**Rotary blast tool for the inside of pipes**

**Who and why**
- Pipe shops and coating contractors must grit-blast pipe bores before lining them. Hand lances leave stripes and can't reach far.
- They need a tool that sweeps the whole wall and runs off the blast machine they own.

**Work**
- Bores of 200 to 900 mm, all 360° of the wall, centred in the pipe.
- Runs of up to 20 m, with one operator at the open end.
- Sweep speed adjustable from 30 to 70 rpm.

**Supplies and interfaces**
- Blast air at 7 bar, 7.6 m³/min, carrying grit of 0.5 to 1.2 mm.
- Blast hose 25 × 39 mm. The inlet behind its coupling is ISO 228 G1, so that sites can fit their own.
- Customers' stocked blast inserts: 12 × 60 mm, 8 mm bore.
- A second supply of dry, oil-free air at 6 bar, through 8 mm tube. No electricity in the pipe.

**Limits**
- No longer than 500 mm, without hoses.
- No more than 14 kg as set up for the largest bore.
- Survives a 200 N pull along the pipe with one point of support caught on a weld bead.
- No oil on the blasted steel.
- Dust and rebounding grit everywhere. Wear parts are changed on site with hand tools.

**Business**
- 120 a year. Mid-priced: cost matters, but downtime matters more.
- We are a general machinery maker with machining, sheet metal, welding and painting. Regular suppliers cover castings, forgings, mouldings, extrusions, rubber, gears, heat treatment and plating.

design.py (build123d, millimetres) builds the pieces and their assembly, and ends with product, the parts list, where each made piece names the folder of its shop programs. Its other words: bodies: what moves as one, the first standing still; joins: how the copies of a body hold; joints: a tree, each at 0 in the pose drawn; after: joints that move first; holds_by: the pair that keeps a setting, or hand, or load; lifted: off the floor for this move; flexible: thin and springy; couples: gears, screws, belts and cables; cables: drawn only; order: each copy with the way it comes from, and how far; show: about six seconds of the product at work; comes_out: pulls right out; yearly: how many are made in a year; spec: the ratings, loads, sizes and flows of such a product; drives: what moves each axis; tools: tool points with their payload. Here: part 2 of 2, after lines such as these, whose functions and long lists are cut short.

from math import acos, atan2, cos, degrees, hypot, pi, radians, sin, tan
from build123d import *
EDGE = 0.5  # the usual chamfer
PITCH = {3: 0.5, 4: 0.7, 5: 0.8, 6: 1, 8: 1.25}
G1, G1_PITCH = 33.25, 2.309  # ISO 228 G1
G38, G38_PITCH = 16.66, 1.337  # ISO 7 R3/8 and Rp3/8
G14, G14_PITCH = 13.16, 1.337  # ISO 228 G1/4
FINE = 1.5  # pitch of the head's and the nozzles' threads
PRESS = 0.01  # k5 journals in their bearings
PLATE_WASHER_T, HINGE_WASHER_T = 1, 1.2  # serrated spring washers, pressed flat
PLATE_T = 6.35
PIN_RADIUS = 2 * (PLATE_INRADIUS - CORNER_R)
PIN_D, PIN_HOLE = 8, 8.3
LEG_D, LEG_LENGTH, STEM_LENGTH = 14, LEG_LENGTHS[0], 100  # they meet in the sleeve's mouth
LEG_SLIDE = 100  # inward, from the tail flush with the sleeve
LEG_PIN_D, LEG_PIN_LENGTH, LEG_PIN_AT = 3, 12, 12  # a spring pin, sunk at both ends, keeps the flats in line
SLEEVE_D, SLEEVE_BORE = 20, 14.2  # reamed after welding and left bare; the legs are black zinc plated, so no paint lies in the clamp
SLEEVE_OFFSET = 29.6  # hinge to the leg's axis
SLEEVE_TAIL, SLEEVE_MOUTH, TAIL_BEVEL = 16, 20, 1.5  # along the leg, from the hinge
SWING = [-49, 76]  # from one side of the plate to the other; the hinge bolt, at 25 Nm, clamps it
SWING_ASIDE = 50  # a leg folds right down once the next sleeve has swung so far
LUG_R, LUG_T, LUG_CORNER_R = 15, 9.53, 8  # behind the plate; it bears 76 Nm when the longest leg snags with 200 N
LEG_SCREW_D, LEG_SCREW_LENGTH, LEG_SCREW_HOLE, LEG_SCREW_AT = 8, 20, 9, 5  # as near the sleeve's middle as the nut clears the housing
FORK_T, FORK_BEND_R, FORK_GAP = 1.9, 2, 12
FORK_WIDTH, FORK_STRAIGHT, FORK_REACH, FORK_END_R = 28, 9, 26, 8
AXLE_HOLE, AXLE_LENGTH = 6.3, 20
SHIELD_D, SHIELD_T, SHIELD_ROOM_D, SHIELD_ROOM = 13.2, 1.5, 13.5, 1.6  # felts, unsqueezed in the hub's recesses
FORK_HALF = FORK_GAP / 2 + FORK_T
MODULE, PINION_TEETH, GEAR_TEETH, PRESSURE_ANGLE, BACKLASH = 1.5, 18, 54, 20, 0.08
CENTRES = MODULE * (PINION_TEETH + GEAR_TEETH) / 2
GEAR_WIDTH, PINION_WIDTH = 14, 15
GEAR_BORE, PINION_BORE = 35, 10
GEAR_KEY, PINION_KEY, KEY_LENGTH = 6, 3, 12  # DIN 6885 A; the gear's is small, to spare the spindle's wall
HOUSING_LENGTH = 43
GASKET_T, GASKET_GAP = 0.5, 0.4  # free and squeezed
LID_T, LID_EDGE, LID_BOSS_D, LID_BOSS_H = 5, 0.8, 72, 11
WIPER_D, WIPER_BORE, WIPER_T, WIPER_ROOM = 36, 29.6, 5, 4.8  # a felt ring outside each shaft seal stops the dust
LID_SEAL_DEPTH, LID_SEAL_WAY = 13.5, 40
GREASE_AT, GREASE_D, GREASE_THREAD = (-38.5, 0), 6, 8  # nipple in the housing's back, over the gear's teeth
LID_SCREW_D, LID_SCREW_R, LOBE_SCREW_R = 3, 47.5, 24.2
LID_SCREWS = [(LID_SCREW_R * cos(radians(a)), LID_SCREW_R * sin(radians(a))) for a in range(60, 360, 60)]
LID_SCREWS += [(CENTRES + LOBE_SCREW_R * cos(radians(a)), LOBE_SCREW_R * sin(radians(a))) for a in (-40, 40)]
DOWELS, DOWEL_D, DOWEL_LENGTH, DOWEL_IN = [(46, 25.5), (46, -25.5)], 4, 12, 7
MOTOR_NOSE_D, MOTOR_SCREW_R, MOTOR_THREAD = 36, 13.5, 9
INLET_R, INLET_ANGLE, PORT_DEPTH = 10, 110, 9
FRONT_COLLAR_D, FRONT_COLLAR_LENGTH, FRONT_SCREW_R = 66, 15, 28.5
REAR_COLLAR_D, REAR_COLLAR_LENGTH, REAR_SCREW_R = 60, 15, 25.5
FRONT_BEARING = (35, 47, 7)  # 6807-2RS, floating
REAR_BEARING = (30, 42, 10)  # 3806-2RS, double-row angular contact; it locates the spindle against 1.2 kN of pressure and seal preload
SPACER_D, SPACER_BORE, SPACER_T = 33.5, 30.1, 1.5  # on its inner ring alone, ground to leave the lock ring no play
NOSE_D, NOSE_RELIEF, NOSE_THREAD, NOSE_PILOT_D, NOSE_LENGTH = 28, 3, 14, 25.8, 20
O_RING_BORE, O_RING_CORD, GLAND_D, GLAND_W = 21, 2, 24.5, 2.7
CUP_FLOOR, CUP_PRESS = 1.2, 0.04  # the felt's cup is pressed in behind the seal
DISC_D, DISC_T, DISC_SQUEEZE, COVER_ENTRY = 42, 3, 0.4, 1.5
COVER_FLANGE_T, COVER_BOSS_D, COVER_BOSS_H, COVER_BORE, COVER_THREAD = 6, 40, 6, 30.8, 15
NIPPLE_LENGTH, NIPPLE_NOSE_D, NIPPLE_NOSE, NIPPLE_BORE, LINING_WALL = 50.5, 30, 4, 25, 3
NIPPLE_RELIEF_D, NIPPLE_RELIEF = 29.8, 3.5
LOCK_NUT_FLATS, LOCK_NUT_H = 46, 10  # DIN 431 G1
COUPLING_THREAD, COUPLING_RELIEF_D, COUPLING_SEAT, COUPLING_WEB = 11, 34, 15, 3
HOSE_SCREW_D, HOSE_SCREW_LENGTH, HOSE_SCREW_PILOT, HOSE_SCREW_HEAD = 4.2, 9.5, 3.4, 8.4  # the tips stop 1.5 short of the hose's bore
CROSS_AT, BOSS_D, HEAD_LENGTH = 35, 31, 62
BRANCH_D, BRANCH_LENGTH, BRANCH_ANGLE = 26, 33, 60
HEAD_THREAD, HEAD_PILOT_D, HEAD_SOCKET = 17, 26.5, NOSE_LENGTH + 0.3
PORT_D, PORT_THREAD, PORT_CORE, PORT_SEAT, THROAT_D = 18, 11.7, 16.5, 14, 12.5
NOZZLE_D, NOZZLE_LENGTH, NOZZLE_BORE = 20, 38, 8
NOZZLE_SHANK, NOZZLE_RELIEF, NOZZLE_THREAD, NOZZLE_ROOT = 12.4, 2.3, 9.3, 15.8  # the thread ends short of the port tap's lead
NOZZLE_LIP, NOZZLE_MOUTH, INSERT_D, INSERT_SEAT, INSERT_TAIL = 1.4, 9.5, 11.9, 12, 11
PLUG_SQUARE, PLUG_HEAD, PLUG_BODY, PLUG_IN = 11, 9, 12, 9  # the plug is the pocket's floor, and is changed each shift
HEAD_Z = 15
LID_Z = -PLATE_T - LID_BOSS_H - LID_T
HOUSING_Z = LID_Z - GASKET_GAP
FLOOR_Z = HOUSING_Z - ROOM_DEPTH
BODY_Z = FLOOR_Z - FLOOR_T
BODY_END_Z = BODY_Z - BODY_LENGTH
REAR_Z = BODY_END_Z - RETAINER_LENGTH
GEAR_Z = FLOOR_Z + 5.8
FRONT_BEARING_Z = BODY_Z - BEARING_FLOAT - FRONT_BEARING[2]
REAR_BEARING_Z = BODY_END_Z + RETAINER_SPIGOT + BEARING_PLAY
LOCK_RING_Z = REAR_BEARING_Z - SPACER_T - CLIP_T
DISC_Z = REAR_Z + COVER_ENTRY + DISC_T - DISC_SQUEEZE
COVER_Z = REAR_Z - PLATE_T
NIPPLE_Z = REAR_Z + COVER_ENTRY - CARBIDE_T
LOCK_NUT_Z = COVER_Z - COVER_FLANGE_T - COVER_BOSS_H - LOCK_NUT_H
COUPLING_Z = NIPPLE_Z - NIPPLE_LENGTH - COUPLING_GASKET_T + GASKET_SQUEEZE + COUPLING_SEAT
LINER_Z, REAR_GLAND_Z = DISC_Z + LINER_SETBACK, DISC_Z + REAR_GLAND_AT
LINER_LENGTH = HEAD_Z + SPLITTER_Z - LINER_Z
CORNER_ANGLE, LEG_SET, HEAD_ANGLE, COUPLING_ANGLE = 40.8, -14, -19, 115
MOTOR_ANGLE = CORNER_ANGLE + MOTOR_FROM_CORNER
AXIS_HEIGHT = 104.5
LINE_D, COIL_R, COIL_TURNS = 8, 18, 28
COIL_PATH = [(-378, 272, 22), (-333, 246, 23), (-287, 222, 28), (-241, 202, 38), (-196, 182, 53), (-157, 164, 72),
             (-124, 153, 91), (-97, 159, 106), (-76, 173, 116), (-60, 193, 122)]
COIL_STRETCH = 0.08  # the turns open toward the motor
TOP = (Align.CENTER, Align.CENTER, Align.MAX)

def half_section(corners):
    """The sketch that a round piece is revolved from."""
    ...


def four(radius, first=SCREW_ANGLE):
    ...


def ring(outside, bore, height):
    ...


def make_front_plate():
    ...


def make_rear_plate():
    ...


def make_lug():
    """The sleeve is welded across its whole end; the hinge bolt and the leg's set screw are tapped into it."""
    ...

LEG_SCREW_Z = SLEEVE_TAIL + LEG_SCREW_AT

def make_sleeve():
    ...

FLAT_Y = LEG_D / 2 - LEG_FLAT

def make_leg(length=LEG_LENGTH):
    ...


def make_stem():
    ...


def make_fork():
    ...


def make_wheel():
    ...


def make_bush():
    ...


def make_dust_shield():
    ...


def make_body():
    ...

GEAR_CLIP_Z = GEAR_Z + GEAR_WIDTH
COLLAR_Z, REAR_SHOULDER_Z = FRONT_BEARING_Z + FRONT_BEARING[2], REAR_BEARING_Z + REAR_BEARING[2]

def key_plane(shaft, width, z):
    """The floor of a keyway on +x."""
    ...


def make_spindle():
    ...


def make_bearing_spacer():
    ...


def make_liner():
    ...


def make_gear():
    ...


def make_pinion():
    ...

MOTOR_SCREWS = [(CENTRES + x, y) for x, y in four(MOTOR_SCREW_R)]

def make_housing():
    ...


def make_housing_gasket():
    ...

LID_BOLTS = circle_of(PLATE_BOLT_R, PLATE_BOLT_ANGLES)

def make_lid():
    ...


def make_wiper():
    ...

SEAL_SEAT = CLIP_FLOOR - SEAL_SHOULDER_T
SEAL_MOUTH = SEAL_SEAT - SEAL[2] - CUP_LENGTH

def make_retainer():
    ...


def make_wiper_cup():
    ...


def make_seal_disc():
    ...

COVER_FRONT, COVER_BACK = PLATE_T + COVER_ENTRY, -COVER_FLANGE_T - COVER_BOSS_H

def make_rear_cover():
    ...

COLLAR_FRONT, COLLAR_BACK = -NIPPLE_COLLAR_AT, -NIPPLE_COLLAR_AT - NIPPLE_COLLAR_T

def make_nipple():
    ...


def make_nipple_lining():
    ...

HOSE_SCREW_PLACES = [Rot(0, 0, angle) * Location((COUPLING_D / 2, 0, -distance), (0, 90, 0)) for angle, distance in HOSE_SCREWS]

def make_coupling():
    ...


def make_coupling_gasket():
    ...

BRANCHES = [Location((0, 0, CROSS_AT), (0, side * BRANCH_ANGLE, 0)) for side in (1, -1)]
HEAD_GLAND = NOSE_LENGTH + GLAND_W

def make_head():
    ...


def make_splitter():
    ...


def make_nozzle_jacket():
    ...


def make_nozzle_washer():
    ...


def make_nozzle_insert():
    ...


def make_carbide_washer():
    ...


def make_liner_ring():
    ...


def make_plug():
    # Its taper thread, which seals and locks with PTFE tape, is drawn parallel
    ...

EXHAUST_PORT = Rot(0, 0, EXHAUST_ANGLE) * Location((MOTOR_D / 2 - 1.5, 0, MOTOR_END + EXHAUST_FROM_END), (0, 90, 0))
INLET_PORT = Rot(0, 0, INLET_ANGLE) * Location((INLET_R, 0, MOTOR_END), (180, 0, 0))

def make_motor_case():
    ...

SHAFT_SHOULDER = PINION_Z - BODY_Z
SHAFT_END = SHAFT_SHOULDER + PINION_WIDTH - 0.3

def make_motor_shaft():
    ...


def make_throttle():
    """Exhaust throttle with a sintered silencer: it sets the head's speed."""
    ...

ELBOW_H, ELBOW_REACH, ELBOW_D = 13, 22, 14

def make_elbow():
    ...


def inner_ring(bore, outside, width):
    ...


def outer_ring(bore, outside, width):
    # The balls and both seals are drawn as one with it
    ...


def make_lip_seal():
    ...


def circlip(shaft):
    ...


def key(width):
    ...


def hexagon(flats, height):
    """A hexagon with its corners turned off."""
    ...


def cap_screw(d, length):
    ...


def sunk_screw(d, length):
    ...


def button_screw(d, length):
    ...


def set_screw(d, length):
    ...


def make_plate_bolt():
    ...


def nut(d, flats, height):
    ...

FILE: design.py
def make_hose_screw():
    with BuildPart() as part:
        revolve(half_section([(0, -HOSE_SCREW_LENGTH), (0.8, -HOSE_SCREW_LENGTH), (HOSE_SCREW_D, 3 - HOSE_SCREW_LENGTH),
                              (HOSE_SCREW_D, (HOSE_SCREW_D - HOSE_SCREW_HEAD) / 2), (HOSE_SCREW_HEAD, 0), (0, 0)]), Axis.Z)
        with PolarLocations(0, 2, angular_range=180):
            Box(4, 0.9, 1.8, align=TOP, mode=Mode.SUBTRACT)
    return part.part


def make_leg_pin():
    with BuildPart() as part:
        end = LEG_PIN_LENGTH / 2
        revolve(half_section([(1.8, -end), (LEG_PIN_D + PRESS, -end, 0.4), (LEG_PIN_D + PRESS, end, 0.4), (1.8, end)]), Axis.Z)
        Box(0.2, LEG_PIN_D, LEG_PIN_LENGTH, align=(Align.CENTER, Align.MIN, Align.CENTER), mode=Mode.SUBTRACT)
    return part.part


def make_grease_nipple():
    # Its ball valve is drawn shut
    with BuildPart() as part:
        revolve(half_section([(0, -5.5), (GREASE_D, -5.5, EDGE), (GREASE_D, 0), (5, 0), (5, 5.5), (6.5, 6.5), (6.5, 7.5), (4, 10), (0, 10)]), Axis.Z)
        add(hexagon(7, 3))
    return part.part


def make_dowel():
    with BuildPart() as part:
        revolve(half_section([(0, 0), (DOWEL_D, 0, 0.4), (DOWEL_D, DOWEL_LENGTH, 0.4), (0, DOWEL_LENGTH)]), Axis.Z)
    return part.part


# ---------------------------------------------------------------- places

FLIP = Rot(180, 0, 0)
TOOL = Pos(0, 0, AXIS_HEIGHT) * Rot(90, 0, 0)
DRIVE = TOOL * Rot(0, 0, MOTOR_ANGLE)
MOTOR = DRIVE * Pos(CENTRES, 0, BODY_Z)
SHAFT = MOTOR * Rot(0, 0, 180 / PINION_TEETH)
HEAD = TOOL * Rot(0, 0, HEAD_ANGLE) * Pos(0, 0, HEAD_Z)
NOZZLES = [HEAD * branch * Pos(0, 0, BRANCH_LENGTH) for branch in BRANCHES]
PLATES = [TOOL * Rot(0, 0, CORNER_ANGLE) * Pos(0, 0, z) for z in (0, REAR_Z)]
HINGES = [place * Rot(0, 0, 120 * k) * Pos(PIN_RADIUS, 0, 0) for place in PLATES for k in range(3)]
LUGS = [hinge * Rot(0, 0, LEG_SET) for hinge in HINGES]
LEGS = [lug * Pos(SLEEVE_OFFSET, -SLEEVE_TAIL, SLEEVE_D / 2 - PLATE_T) * Rot(-90, 0, 0) for lug in LUGS]
FORKS = [leg * Pos(0, 0, LEG_LENGTH + STEM_LENGTH) for leg in LEGS]
AXLES = [fork * Pos(0, 0, FORK_REACH) * Rot(0, 90, 0) for fork in FORKS]
ELBOW = MOTOR * INLET_PORT * Rot(0, 0, 15)
HOSE_END = TOOL * Rot(0, 0, COUPLING_ANGLE) * Pos(0, 0, COUPLING_Z)


def at(place, *point):
    return list((place * Pos(*point)).position)


def way(place, *direction):
    return list((place * Pos(*direction)).position - place.position)


def air_line():
    """Points and directions along the coil, from the floor up into the motor's elbow."""
    path, steps = Spline(COIL_PATH), 6 * COIL_TURNS

    def point(share):
        u = share * (1 - COIL_STRETCH + COIL_STRETCH * share**3)
        ahead = path % u
        side = ahead.cross(Vector(0, 0, 1)).normalized()
        turn = 2 * pi * COIL_TURNS * share
        return path @ u + (side * sin(turn) + side.cross(ahead) * -cos(turn)) * COIL_R

    through = [["frame", list(point(k / steps)), list((point((k + 0.01) / steps) - point(k / steps)).normalized())] for k in range(steps - 1)]
    return through + [["frame", at(ELBOW, ELBOW_REACH, 0, ELBOW_H), way(ELBOW, -1, 0, 0)]]


if __name__ == "__main__":
    lug, sleeve, leg, stem, fork, wheel, bush = make_lug(), make_sleeve(), make_leg(), make_stem(), make_fork(), make_wheel(), make_bush()
    shield, lip_seal, dowel, leg_pin, hose_screw = make_dust_shield(), make_lip_seal(), make_dowel(), make_leg_pin(), make_hose_screw()
    jacket, insert, nozzle_washer = make_nozzle_jacket(), make_nozzle_insert(), make_nozzle_washer()
    hinge_bolt, hinge_washer, leg_screw = button_screw(PIN_D, 16), ring(13, 8.4, HINGE_WASHER_T), set_screw(LEG_SCREW_D, LEG_SCREW_LENGTH)
    axle, axle_nut, plate_bolt, plate_washer = button_screw(6, AXLE_LENGTH), nut(6, 10, 3), make_plate_bolt(), ring(10, 6.4, PLATE_WASHER_T)
    body_screw, motor_screw, cover_screw = cap_screw(5, 12), cap_screw(4, 12), cap_screw(5, 35)
    lid_screw, retainer_screw = sunk_screw(LID_SCREW_D, 12), sunk_screw(3, 30)
    wiper, liner_ring, leg_nut = make_wiper(), make_liner_ring(), nut(LEG_SCREW_D, 13, 4)
    assembly = Compound(children=[
        DRIVE * Pos(0, 0, BODY_Z) * make_body(),  # Body-1
        DRIVE * make_spindle(),  # Spindle-1
        HEAD * Pos(0, 0, LINER_Z - HEAD_Z) * make_liner(),  # Liner-1
        HEAD * Pos(0, 0, HEAD_GLAND - GLAND_W / 2) * liner_ring,  # Liner O-ring-1
        DRIVE * Pos(0, 0, REAR_GLAND_Z + GLAND_W / 2) * liner_ring,  # Liner O-ring-2
        DRIVE * Pos(0, 0, FRONT_BEARING_Z) * inner_ring(*FRONT_BEARING),  # Front bearing inner-1
        DRIVE * Pos(0, 0, FRONT_BEARING_Z) * outer_ring(*FRONT_BEARING),  # Front bearing outer-1
        DRIVE * Pos(0, 0, REAR_BEARING_Z) * inner_ring(*REAR_BEARING),  # Rear bearing inner-1
        DRIVE * Pos(0, 0, REAR_BEARING_Z) * outer_ring(*REAR_BEARING),  # Rear bearing outer-1
        DRIVE * Pos(0, 0, REAR_BEARING_Z - SPACER_T) * make_bearing_spacer(),  # Bearing spacer-1
        DRIVE * Pos(0, 0, LOCK_RING_Z) * circlip(30),  # Lock ring-1
        DRIVE * Pos(0, 0, BODY_END_Z) * make_retainer(),  # Retainer-1
        DRIVE * Pos(0, 0, BODY_END_Z + SEAL_SEAT) * FLIP * lip_seal,  # Lip seal-1
        DRIVE * Pos(0, 0, LID_Z + LID_SEAL_DEPTH) * FLIP * lip_seal,  # Lip seal-2
        DRIVE * Pos(0, 0, LID_Z + LID_SEAL_DEPTH + (WIPER_ROOM - WIPER_T) / 2) * wiper,  # Wiper-1
        DRIVE * Pos(0, 0, BODY_END_Z + SEAL_MOUTH + CUP_FLOOR + (WIPER_ROOM - WIPER_T) / 2) * wiper,  # Wiper-2
        DRIVE * Pos(0, 0, BODY_END_Z + SEAL_MOUTH) * make_wiper_cup(),  # Wiper cup-1
        *[DRIVE * Pos(x, y, COVER_Z) * FLIP * retainer_screw for x, y in four(REAR_SCREW_R, 0)],  # Retainer screw
        DRIVE * Pos(0, 0, DISC_Z - DISC_T + DISC_SQUEEZE / 2) * make_seal_disc(),  # Seal disc-1
        DRIVE * Pos(0, 0, NIPPLE_Z) * make_carbide_washer(),  # Carbide washer-1
        DRIVE * Pos(0, 0, COVER_Z) * make_rear_cover(),  # Rear cover-1
        *[DRIVE * Pos(x, y, COVER_Z - COVER_FLANGE_T) * FLIP * cover_screw for x, y in four(REAR_SCREW_R)],  # Cover screw
        DRIVE * Pos(0, 0, NIPPLE_Z) * make_nipple(),  # Nipple-1
        DRIVE * Pos(0, 0, NIPPLE_Z - NIPPLE_LENGTH) * make_nipple_lining(),  # Nipple lining-1
        TOOL * Pos(0, 0, LOCK_NUT_Z) * nut(G1, LOCK_NUT_FLATS, LOCK_NUT_H),  # Lock nut-1
        TOOL * Pos(0, 0, COUPLING_Z - COUPLING_SEAT) * make_coupling_gasket(),  # Coupling gasket-1
        HOSE_END * make_coupling(),  # Coupling-1
        *[HOSE_END * place * hose_screw for place in HOSE_SCREW_PLACES],  # Hose screw
        DRIVE * Pos(0, 0, HOUSING_Z) * make_housing(),  # Housing-1
        DRIVE * Pos(*GREASE_AT, HOUSING_Z - HOUSING_LENGTH) * FLIP * make_grease_nipple(),  # Grease nipple-1
        *[DRIVE * Pos(x, y, FLOOR_Z) * body_screw for x, y in four(FRONT_SCREW_R)],  # Body screw
        MOTOR * make_motor_case(),  # Motor case-1
        SHAFT * make_motor_shaft(),  # Motor shaft-1
        *[DRIVE * Pos(x, y, FLOOR_Z) * motor_screw for x, y in MOTOR_SCREWS],  # Motor screw
        MOTOR * EXHAUST_PORT * make_throttle(),  # Throttle-1
        ELBOW * make_elbow(),  # Air elbow-1
        DRIVE * key_plane(GEAR_BORE, GEAR_KEY, GEAR_Z + GEAR_WIDTH / 2).location * key(GEAR_KEY),  # Gear key-1
        DRIVE * Pos(0, 0, GEAR_Z) * make_gear(),  # Gear-1
        DRIVE * Pos(0, 0, GEAR_CLIP_Z) * Rot(0, 0, 180) * circlip(35),  # Gear clip-1
        SHAFT * key_plane(PINION_BORE, PINION_KEY, SHAFT_SHOULDER + PINION_WIDTH / 2).location * key(PINION_KEY),  # Pinion key-1
        SHAFT * Pos(0, 0, SHAFT_SHOULDER) * make_pinion(),  # Pinion-1
        SHAFT * Pos(0, 0, SHAFT_SHOULDER + PINION_WIDTH) * ring(15, 4.3, 1),  # Pinion washer-1
        SHAFT * Pos(0, 0, SHAFT_SHOULDER + PINION_WIDTH + 1) * button_screw(4, 10),  # Pinion screw-1
        *[DRIVE * Pos(x, y, HOUSING_Z - DOWEL_IN) * dowel for x, y in DOWELS],  # Dowel
        DRIVE * Pos(0, 0, HOUSING_Z + (GASKET_GAP - GASKET_T) / 2) * make_housing_gasket(),  # Housing gasket-1
        DRIVE * Pos(0, 0, LID_Z) * make_lid(),  # Lid-1
        *[DRIVE * Pos(x, y, LID_Z + LID_T) * lid_screw for x, y in LID_SCREWS],  # Lid screw
        PLATES[0] * Pos(0, 0, -PLATE_T) * make_front_plate(),  # Front plate-1
        PLATES[1] * Pos(0, 0, -PLATE_T) * make_rear_plate(),  # Rear plate-1
        *[DRIVE * Pos(x, y, 0) * plate_washer for x, y in LID_BOLTS],  # Plate washer
        *[DRIVE * Pos(x, y, PLATE_WASHER_T) * plate_bolt for x, y in LID_BOLTS],  # Plate bolt
        HEAD * make_head(),  # Head-1
        HEAD * make_splitter(),  # Splitter-1
        HEAD * Pos(0, 0, HEAD_LENGTH - PLUG_IN) * make_plug(),  # Plug-1
        *[place * Pos(0, 0, -PORT_SEAT) * nozzle_washer for place in NOZZLES],  # Nozzle washer
        *[place * jacket for place in NOZZLES],  # Nozzle jacket
        *[place * Pos(0, 0, -NOZZLE_SHANK - INSERT_TAIL) * insert for place in NOZZLES],  # Nozzle insert
        *[place * Pos(0, 0, -PLATE_T - LUG_T) * lug for place in LUGS],  # Lug
        *[place * sleeve for place in LEGS],  # Sleeve
        *[place * Pos(0, FLAT_Y + LEG_SCREW_LENGTH, LEG_SCREW_Z) * Rot(-90, 0, 0) * leg_screw for place in LEGS],  # Leg screw
        *[place * Pos(0, SLEEVE_D / 2 + LUG_T, LEG_SCREW_Z) * Rot(-90, 0, 0) * leg_nut for place in LEGS],  # Leg nut
        *[place * hinge_washer for place in HINGES],  # Hinge washer
        *[place * Pos(0, 0, HINGE_WASHER_T) * hinge_bolt for place in HINGES],  # Hinge bolt
        *[place * leg for place in LEGS],  # Leg
        *[place * Pos(0, 0, LEG_LENGTH) * stem for place in LEGS],  # Stem
        *[place * Pos(0, 0, LEG_LENGTH + LEG_PIN_AT) * Rot(0, 90, 0) * leg_pin for place in LEGS],  # Leg pin
        *[place * fork for place in FORKS],  # Fork
        *[place * wheel for place in AXLES],  # Wheel
        *[place * Pos(0, 0, -FORK_GAP / 2) * bush for place in AXLES],  # Bush
        *[place * turn * Pos(0, 0, FORK_GAP / 2 - SHIELD_T) * shield for place in AXLES for turn in (Pos(), FLIP)],  # Dust shield
        *[place * Pos(0, 0, FORK_HALF) * axle for place in AXLES],  # Axle
        *[place * FLIP * Pos(0, 0, FORK_HALF) * axle_nut for place in AXLES],  # Axle nut
    ])


def copies(name, count):
    return [f"{name}-{k + 1}" for k in range(count)]


def made(name, material, finish, **more):
    return {name: {"folder": name.lower().replace(" ", "_"), "material": material, "finish": finish, **more}}


def thread(male, d, pitch, start, end, place=Pos()):
    return {"male": male, "d": d, "pitch": pitch, "from": at(place, 0, 0, start), "to": at(place, 0, 0, end)}


def put(names, direction=None, travel=None):
    step = {"put": names if isinstance(names, list) else [names]}
    return {**step, "from": direction, "travel": travel} if direction else step


AHEAD, BEHIND = [0, -1, 0], [0, 1, 0]
SIX = range(1, 7)
STEEL, STRONG_STEEL = "mild steel S235", "structural steel S355"
BLACK, BLACKENED, BLACK_ZINC = "black paint", "blackened steel", "black zinc"
MOTOR_NAME = "lubrication-free geared vane air motor 40 mm, 0.27 kW at 6 bar, 25:1, 710 rpm free, 12 Nm at start"
FRONT_BEARING_NAME, REAR_BEARING_NAME = "ball bearing 6807-2RS 35x47x7", "double-row angular contact ball bearing 3806-2RS 30x42x10"


def leg_steps(n):
    """One leg: the wheel goes into its fork on the bench, and the leg into its sleeve."""
    along, across = way(LEGS[n - 1], 0, 0, 1), way(AXLES[n - 1], 0, 0, 1)
    back, inward = [-v for v in along], [-v for v in across]
    return [
        {"group": f"wheel {n}", "steps": [put(f"Wheel-{n}"), put(f"Bush-{n}", across, 15), put(f"Dust shield-{2 * n - 1}", across, 6), put(f"Dust shield-{2 * n}", inward, 6)]},
        {"group": f"leg {n}", "steps": [put(f"Fork-{n}"), put(f"Stem-{n}", back, 10), put(f"@wheel {n}", along, 40), put(f"Axle-{n}", across, 30),
                                        put(f"Axle nut-{n}", inward, 12), put(f"Leg-{n}", back, 24), put(f"Leg pin-{n}", across, 16)]},
        put(f"@leg {n}", along, 42), put(f"Leg screw-{n}", BEHIND, 16), put(f"Leg nut-{n}", BEHIND, 8)]


def plate_steps(name, numbers):
    """A plate with its three welded sleeves."""
    steps = [{"group": f"knuckle {n}", "steps": [put(f"Lug-{n}"), put(f"Sleeve-{n}", AHEAD, 10)]} for n in numbers]
    return steps + [{"group": name.lower(), "steps": [
        put(f"{name}-1"), *[put(f"@knuckle {n}", way(LUGS[n - 1], 1, 0, 0), 40) for n in numbers], put([f"Hinge washer-{n}" for n in numbers], AHEAD, 15),
        put([f"Hinge bolt-{n}" for n in numbers], AHEAD, 20)]}]


product = {
    "name": "Rotary internal pipe blaster",
    "yearly": 120,
    "pieces": {
        **made("Body", STRONG_STEEL, BLACK),
        **made("Spindle", "alloy steel 42CrMo4", "blackened steel", threads=[thread(True, NOSE_D, FINE, HEAD_Z + NOSE_RELIEF, HEAD_Z + NOSE_THREAD)]),
        **made("Liner", "wear steel 450 HB", "steel"),
        **made("Bearing spacer", "steel C45", "steel"),
        **made("Retainer", STEEL, BLACK),
        **made("Wiper cup", STEEL, "zinc steel"),
        **made("Seal disc", "leather", "leather"),
        **made("Rear cover", STEEL, BLACK, threads=[thread(False, G1, G1_PITCH, COVER_BACK, COVER_BACK + COVER_THREAD)]),
        **made("Nipple", STEEL, "zinc steel", threads=[thread(True, G1, G1_PITCH, -NIPPLE_NOSE, COLLAR_FRONT + NIPPLE_RELIEF),
                                                       thread(True, G1, G1_PITCH, COLLAR_BACK - NIPPLE_RELIEF, -NIPPLE_LENGTH)]),
        **made("Nipple lining", "rubber NR", "black rubber"),
        **made("Coupling gasket", "rubber NR", "black rubber"),
        **made("Coupling", "aluminium 6061-T6", "#e6e2c6 paint", threads=[thread(False, G1, G1_PITCH, 0, -COUPLING_THREAD)]),
        **made("Housing", "aluminium 6061-T6", "aluminium"),
        **made("Housing gasket", "rubber NBR", "black rubber"),
        **made("Lid", "aluminium 6061-T6", "aluminium"),
        **made("Wiper", "felt", "dark grey felt"),
        **made("Gear", "steel C45", "steel"),
        **made("Pinion", "steel C45", "steel"),
        **made("Front plate", STRONG_STEEL, BLACK),
        **made("Rear plate", STRONG_STEEL, BLACK),
        **made("Head", "cast steel", "#86a6c8 paint", threads=[thread(False, NOSE_D, FINE, 0, HEAD_THREAD), *[
            thread(False, PORT_D, FINE, BRANCH_LENGTH, BRANCH_LENGTH - PORT_THREAD, branch) for branch in BRANCHES]]),
        **made("Splitter", "alloy steel 42CrMo4", "steel"),
        **made("Nozzle washer", "rubber NR", "black rubber"),
        **made("Nozzle jacket", "stainless steel 303", "stainless steel", threads=[thread(True, PORT_D, FINE, -NOZZLE_RELIEF, -NOZZLE_THREAD)]),
        **made("Lug", STRONG_STEEL, BLACK),
        **made("Sleeve", STRONG_STEEL, BLACK),
        **made("Leg", "alloy steel 42CrMo4", BLACK_ZINC),
        **made("Stem", STEEL, BLACK_ZINC),
        **made("Fork", STEEL, BLACK_ZINC),
        **made("Wheel", "PA6", "black plastic"),
        **made("Bush", "phosphor bronze", "bronze"),
        **made("Dust shield", "felt", "dark grey felt"),
        "Motor case": {"bought": MOTOR_NAME, "finish": "#20262e paint", "material": "steel", "grams": 1075, "threads": [
            *[thread(False, 4, PITCH[4], 0, -MOTOR_THREAD, Pos(x, y, 0)) for x, y in four(MOTOR_SCREW_R)],
            *[thread(False, G14, G14_PITCH, 0, -PORT_DEPTH, port) for port in (EXHAUST_PORT, INLET_PORT)]]},
        "Motor shaft": {"bought": MOTOR_NAME, "finish": "steel", "material": "steel", "grams": 25, "threads": [thread(False, 4, PITCH[4], SHAFT_END, SHAFT_END - 10)]},
        "Throttle": {"bought": "exhaust throttle with silencer G1/4", "finish": "brass", "material": "brass", "grams": 20, "threads": [thread(True, G14, G14_PITCH, 0, -7)]},
        "Air elbow": {"bought": "swivel push-in elbow G1/4 for 8 mm tube", "finish": "black plastic", "material": "brass", "grams": 20, "threads": [thread(True, G14, G14_PITCH, 0, -7)]},
        "Front bearing inner": {"bought": FRONT_BEARING_NAME, "finish": "steel", "material": "steel", "grams": 10},
        "Front bearing outer": {"bought": FRONT_BEARING_NAME, "finish": "steel", "material": "steel", "grams": 20},
        "Rear bearing inner": {"bought": REAR_BEARING_NAME, "finish": "steel", "material": "steel", "grams": 13},
        "Rear bearing outer": {"bought": REAR_BEARING_NAME, "finish": "steel", "material": "steel", "grams": 25},
        "Lip seal": {"bought": "radial shaft seal with dust lip 30x38x5 NBR", "finish": "black rubber", "material": "rubber NBR", "grams": 5},
        "Lock ring": {"bought": "circlip DIN 471 30x1.5", "finish": "blackened steel", "material": "spring steel", "flexible": True},
        "Gear clip": {"bought": "circlip DIN 471 35x1.5", "finish": "blackened steel", "material": "spring steel", "flexible": True},
        "Gear key": {"bought": "parallel key DIN 6885 A 6x6x12", "finish": "steel", "material": "steel"},
        "Pinion key": {"bought": "parallel key DIN 6885 A 3x3x12", "finish": "steel", "material": "steel"},
        "Pinion washer": {"bought": "penny washer 4.3x15x1", "finish": "zinc steel", "material": "steel"},
        "Carbide washer": {"bought": "lapped tungsten carbide washer 18x30.5x4", "finish": "steel", "material": "tungsten carbide", "grams": 28},
        "Nozzle insert": {"bought": "boron carbide blast nozzle insert, bore 8, 12x60", "finish": "#202020 plastic", "material": "boron carbide", "grams": 9},
        "Liner O-ring": {"bought": "ORING 21x2", "finish": "black rubber", "material": "rubber NBR"},
        "Plug": {"bought": "square-head taper pipe plug R3/8", "finish": "zinc steel", "material": "steel", "threads": [thread(True, G38, G38_PITCH, 0, PLUG_BODY)]},
        "Lock nut": {"bought": "pipe nut DIN 431 G1", "finish": "zinc steel", "material": "steel", "threads": [thread(False, G1, G1_PITCH, 0, LOCK_NUT_H)]},
        "Hose screw": {"bought": "countersunk tapping screw ISO 7050 ST4.2x9.5", "finish": "zinc steel", "material": "steel", "threads": [
            thread(True, HOSE_SCREW_D, -1.4, (HOSE_SCREW_D - HOSE_SCREW_HEAD) / 2, -HOSE_SCREW_LENGTH)]},
        "Grease nipple": {"bought": "grease nipple DIN 71412 A M6", "finish": "zinc steel", "material": "steel", "threads": [thread(True, GREASE_D, PITCH[GREASE_D], 0, -5.5)]},
        "Leg pin": {"bought": "slotted spring pin ISO 8752 3x12", "finish": BLACKENED, "material": "spring steel"},
        "Retainer screw": {"bought": "ISO10642 M3x30"},
        "Cover screw": {"bought": "ISO4762 M5x35"},
        "Body screw": {"bought": "ISO4762 M5x12"},
        "Motor screw": {"bought": "ISO4762 M4x12"},
        "Pinion screw": {"bought": "ISO7380 M4x10"},
        "Lid screw": {"bought": "ISO10642 M3x12", "finish": "zinc steel"},
        "Dowel": {"bought": "ISO2338 4x12"},
        "Plate washer": {"bought": "serrated conical spring washer M6 (Schnorr VS) 6.4x10x1", "finish": "zinc steel", "material": "spring steel"},
        "Plate bolt": {"bought": "ISO4017 M6x16", "finish": "zinc steel"},
        "Leg screw": {"bought": "ISO4026 M8x20", "finish": BLACKENED},
        "Leg nut": {"bought": "ISO4035 M8", "finish": BLACKENED},
        "Hinge washer": {"bought": "serrated conical spring washer M8 (Schnorr VS) 8.4x13x1.2", "finish": BLACKENED, "material": "spring steel"},
        "Hinge bolt": {"bought": "ISO7380 M8x16", "finish": BLACKENED},
        "Axle": {"bought": "ISO7380 M6x20", "finish": BLACKENED},
        "Axle nut": {"bought": "ISO4035 M6", "finish": BLACKENED},
    },
    "bodies": {
        "frame": ["Body-1"],
        "spindle": ["Spindle-1", "Liner-1", *copies("Liner O-ring", 2), "Front bearing inner-1", "Rear bearing inner-1", "Bearing spacer-1", "Lock ring-1",
                    "Gear key-1", "Gear-1", "Gear clip-1", "Head-1", "Splitter-1", "Plug-1",
                    *copies("Nozzle washer", 2), *copies("Nozzle jacket", 2), *copies("Nozzle insert", 2)],
        "motor shaft": ["Motor shaft-1", "Pinion key-1", "Pinion-1", "Pinion washer-1", "Pinion screw-1"],
        **{f"sleeve {n}": [f"{name}-{n}" for name in ("Lug", "Sleeve", "Leg screw", "Leg nut", "Hinge bolt", "Hinge washer")] for n in SIX},
        **{f"leg {n}": [*[f"{name}-{n}" for name in ("Leg", "Leg pin", "Stem", "Fork", "Bush", "Axle", "Axle nut")], f"Dust shield-{2 * n - 1}", f"Dust shield-{2 * n}"] for n in SIX},
        **{f"wheel {n}": [f"Wheel-{n}"] for n in SIX},
    },
    "joins": [
        ["Front bearing inner-1", "Spindle-1", "press"], ["Rear bearing inner-1", "Spindle-1", "press"],
        ["Lip seal-1", "Retainer-1", "press"], ["Lip seal-2", "Lid-1", "press"], ["Wiper cup-1", "Retainer-1", "press"],
        *[[name, "Housing-1", "press"] for name in copies("Dowel", 2)],
        *[[f"Leg pin-{n}", f"{name}-{n}", "press"] for n in SIX for name in ("Stem", "Leg")],
        ["Nipple lining-1", "Nipple-1", "glue"],
        ["Splitter-1", "Head-1", "glue"],  # bedded in silicone sealant, with a drift in each throat until it has set
        *[[f"Nozzle insert-{n}", f"Nozzle jacket-{n}", "glue"] for n in (1, 2)],
        *[[f"Lug-{n}", f"Sleeve-{n}", "weld"] for n in SIX],  # TIG, in both flare grooves, over the lug's whole width; the beads are not drawn
        *[[f"Stem-{n}", f"Fork-{n}", "weld"] for n in SIX],  # TIG fillet, in a jig that locates on the flat; its bead, not drawn, ends the leg's slide 2 sooner
    ],

    "joints": [
        # The head turns anticlockwise seen from the front, so its drag tightens its thread.
        {"name": "head", "type": "hinge", "on": "frame", "moves": "spindle", "at": at(TOOL, 0, 0, COLLAR_Z), "axis": AHEAD},
        {"name": "motor", "type": "hinge", "on": "frame", "moves": "motor shaft", "at": at(MOTOR, 0, 0, 0), "axis": AHEAD},
        *[{"name": f"swing {n}", "type": "hinge", "on": "frame", "moves": f"sleeve {n}", "at": at(HINGES[n - 1], 0, 0, 0), "axis": AHEAD,
           "range": SWING, "after": {f"swing {n + 1 if n % 3 else n - 2}": SWING_ASIDE}, "lifted": True,
           "holds_by": ["Front plate-1" if n < 4 else "Rear plate-1", f"Lug-{n}"]} for n in SIX],
        *[{"name": f"reach {n}", "type": "slide", "on": f"sleeve {n}", "moves": f"leg {n}", "at": at(LEGS[n - 1], 0, 0, SLEEVE_TAIL), "axis": way(LEGS[n - 1], 0, 0, 1),
           "range": [-LEG_SLIDE, 0], "comes_out": True, "lifted": True, "holds_by": [f"Leg screw-{n}", f"Leg-{n}"]} for n in SIX],
        *[{"name": f"wheel {n}", "type": "hinge", "on": f"leg {n}", "moves": f"wheel {n}", "at": at(AXLES[n - 1], 0, 0, 0), "axis": way(AXLES[n - 1], 0, 0, 1)} for n in SIX],
    ],
    "couples": [{"follows": "motor", "drive": "head", "ratio": -GEAR_TEETH / PINION_TEETH, "between": ["Pinion-1", "Gear-1"]}],
    # 12 Nm at the motor's start gives 34 Nm at the head. Throttled to 30 to 70 rpm it has 10 Nm; the seals take about 3.
    "drives": [{"joint": "head", "by": ["Motor case-1", "Motor shaft-1"], "rated": 10, "peak": 34, "speed": 420}],
    "tools": [{"on": "Head-1", "at": at(NOZZLES[0], 0, 0, NOZZLE_LENGTH), "payload_kg": 0}],
    # Supplies, both from the blast machine, whose hold-to-run handle cuts them; the tool has no electrics.
    # Motor: dry, filtered air without oil, 6 bar, about 0.2 m3/min as throttled, by the coiled line to the elbow, and out through the throttle,
    # so no oil reaches the blasted steel. The throttle is set before a run; the supply's regulator trims the speed during it.
    # Blast: air and grit, 7 bar, 7.6 m3/min, by the hose in the coupling to the two 8 mm nozzles. That hose is antistatic and earths the tool.
    "cables": [{"d": LINE_D, "finish": "#e8641e plastic", "through": air_line()}],
    # Body, motor, pinion, retainer, cover and lid screws and the axle nuts go in with thread locker, which is not listed as a join
    # The gear room takes 25 g of lithium grease NLGI 1; both felts and shaft seals go over the spindle's ends on a fitting sleeve.
    "order": [
        {"group": "spindle", "steps": [put("Spindle-1"), put(["Front bearing inner-1", "Front bearing outer-1"], BEHIND, 190), put("Gear key-1", way(DRIVE, 1, 0, 0), 10),
                                       put("Liner O-ring-2", BEHIND, 10)]},
        put("Body-1"), put("@spindle", AHEAD, 195),
        put(["Rear bearing inner-1", "Rear bearing outer-1"], BEHIND, 35), put("Bearing spacer-1", BEHIND, 25), put("Lock ring-1", BEHIND, 24),
        {"group": "wiper", "steps": [put("Wiper cup-1"), put("Wiper-2", AHEAD, 8)]},
        {"group": "retainer", "steps": [put("Retainer-1"), put("Lip seal-1", BEHIND, 24), put("@wiper", BEHIND, 18)]},
        put("@retainer", BEHIND, 25),
        *plate_steps("Rear plate", (4, 5, 6)), put("@rear plate", BEHIND, 20), put(copies("Retainer screw", 4), BEHIND, 34),
        put("Housing-1", AHEAD, 105), put(copies("Body screw", 4), AHEAD, 40), put(copies("Dowel", 2), AHEAD, 12), put("Grease nipple-1", BEHIND, 10),
        {"group": "motor", "steps": [put(["Motor case-1", "Motor shaft-1"]), put("Pinion key-1", way(SHAFT, 1, 0, 0), 8),
                                     put("Throttle-1", way(MOTOR * EXHAUST_PORT, 0, 0, 1), 12)]},
        put("@motor", BEHIND, 40), put(copies("Motor screw", 4), AHEAD, 40), put("Air elbow-1", BEHIND, 12),
        put("Gear-1", AHEAD, 78), put("Gear clip-1", AHEAD, 62),
        put("Pinion-1", AHEAD, 25), put("Pinion washer-1", AHEAD, 8), put("Pinion screw-1", AHEAD, 16),
        put("Housing gasket-1", AHEAD, 58),
        {"group": "lid", "steps": [put("Lid-1"), put("Wiper-1", BEHIND, 20), put("Lip seal-2", BEHIND, 16)]},
        put("@lid", AHEAD, 58), put(copies("Lid screw", len(LID_SCREWS)), AHEAD, 20),
        *plate_steps("Front plate", (1, 2, 3)), put("@front plate", AHEAD, 55),
        put(copies("Plate washer", 3), AHEAD, 10), put(copies("Plate bolt", 3), AHEAD, 25),
        put("Seal disc-1", BEHIND, 10), put("Rear cover-1", BEHIND, 15), put(copies("Cover screw", 4), BEHIND, 40), put("Carbide washer-1", BEHIND, 26),
        {"group": "nipple", "steps": [put("Nipple-1"), put("Nipple lining-1", BEHIND, 54), put("Lock nut-1", AHEAD, 30)]},
        put("@nipple", BEHIND, 24),
        {"group": "coupling", "steps": [put("Coupling-1"), put("Coupling gasket-1", AHEAD, 24)]},
        put("@coupling", BEHIND, 22),
        *[put(f"Hose screw-{k + 1}", way(HOSE_END * place, 0, 0, 1), 12) for k, place in enumerate(HOSE_SCREW_PLACES)],  # on site, with the hose in its socket
        {"group": "head", "steps": [put("Head-1"), put("Splitter-1", BEHIND, 55), put("Liner O-ring-1", BEHIND, 25), put("Liner-1", BEHIND, 30)]},
        put("@head", AHEAD, LINER_LENGTH), put("Plug-1", AHEAD, 14),
        *[step for n, out in ((n, way(NOZZLES[n - 1], 0, 0, 1)) for n in (1, 2)) for step in (
            {"group": f"nozzle {n}", "steps": [put(f"Nozzle jacket-{n}"), put(f"Nozzle insert-{n}", [-v for v in out], 52)]},
            put(f"Nozzle washer-{n}", out, 16), put(f"@nozzle {n}", out, 26))],
        *[step for n in SIX for step in leg_steps(n)],
    ],
    "show": [
        {"move": {**{f"swing {n}": 50 for n in SIX}, **{f"reach {n}": -30 for n in SIX}}, "seconds": 1.2},
        {"move": {**{f"swing {n}": 0 for n in SIX}, **{f"reach {n}": 0 for n in SIX}}, "seconds": 1.2},
        {"move": {"head": 1260, **{f"wheel {n}": 720 for n in SIX}}, "seconds": 3.6, "steady": True},
    ],
    "spec": {
        "grams": 10500,
        "mates": [["Coupling-1", "G1"]],
        "flows": [{"of": "air", "bar": 7, "in": at(TOOL, 0, 0, COUPLING_Z - COUPLING_SEAT - 2), "out": at(nozzle, 0, 0, NOZZLE_LENGTH - 3), "bore": NOZZLE_BORE}
                  for nozzle in NOZZLES],
        # Blast pressure, the stalled motor, and a hand's pull on the hose against one snagged wheel
        "loads": [{"in": "Head-1", "bar": 7}, {"joint": "head", "newton_metres": 34},
                  {"on": "Wheel-1", "newtons": 200, "way": AHEAD, "at": at(AXLES[0], 0, 0, 0)}],
    },
}
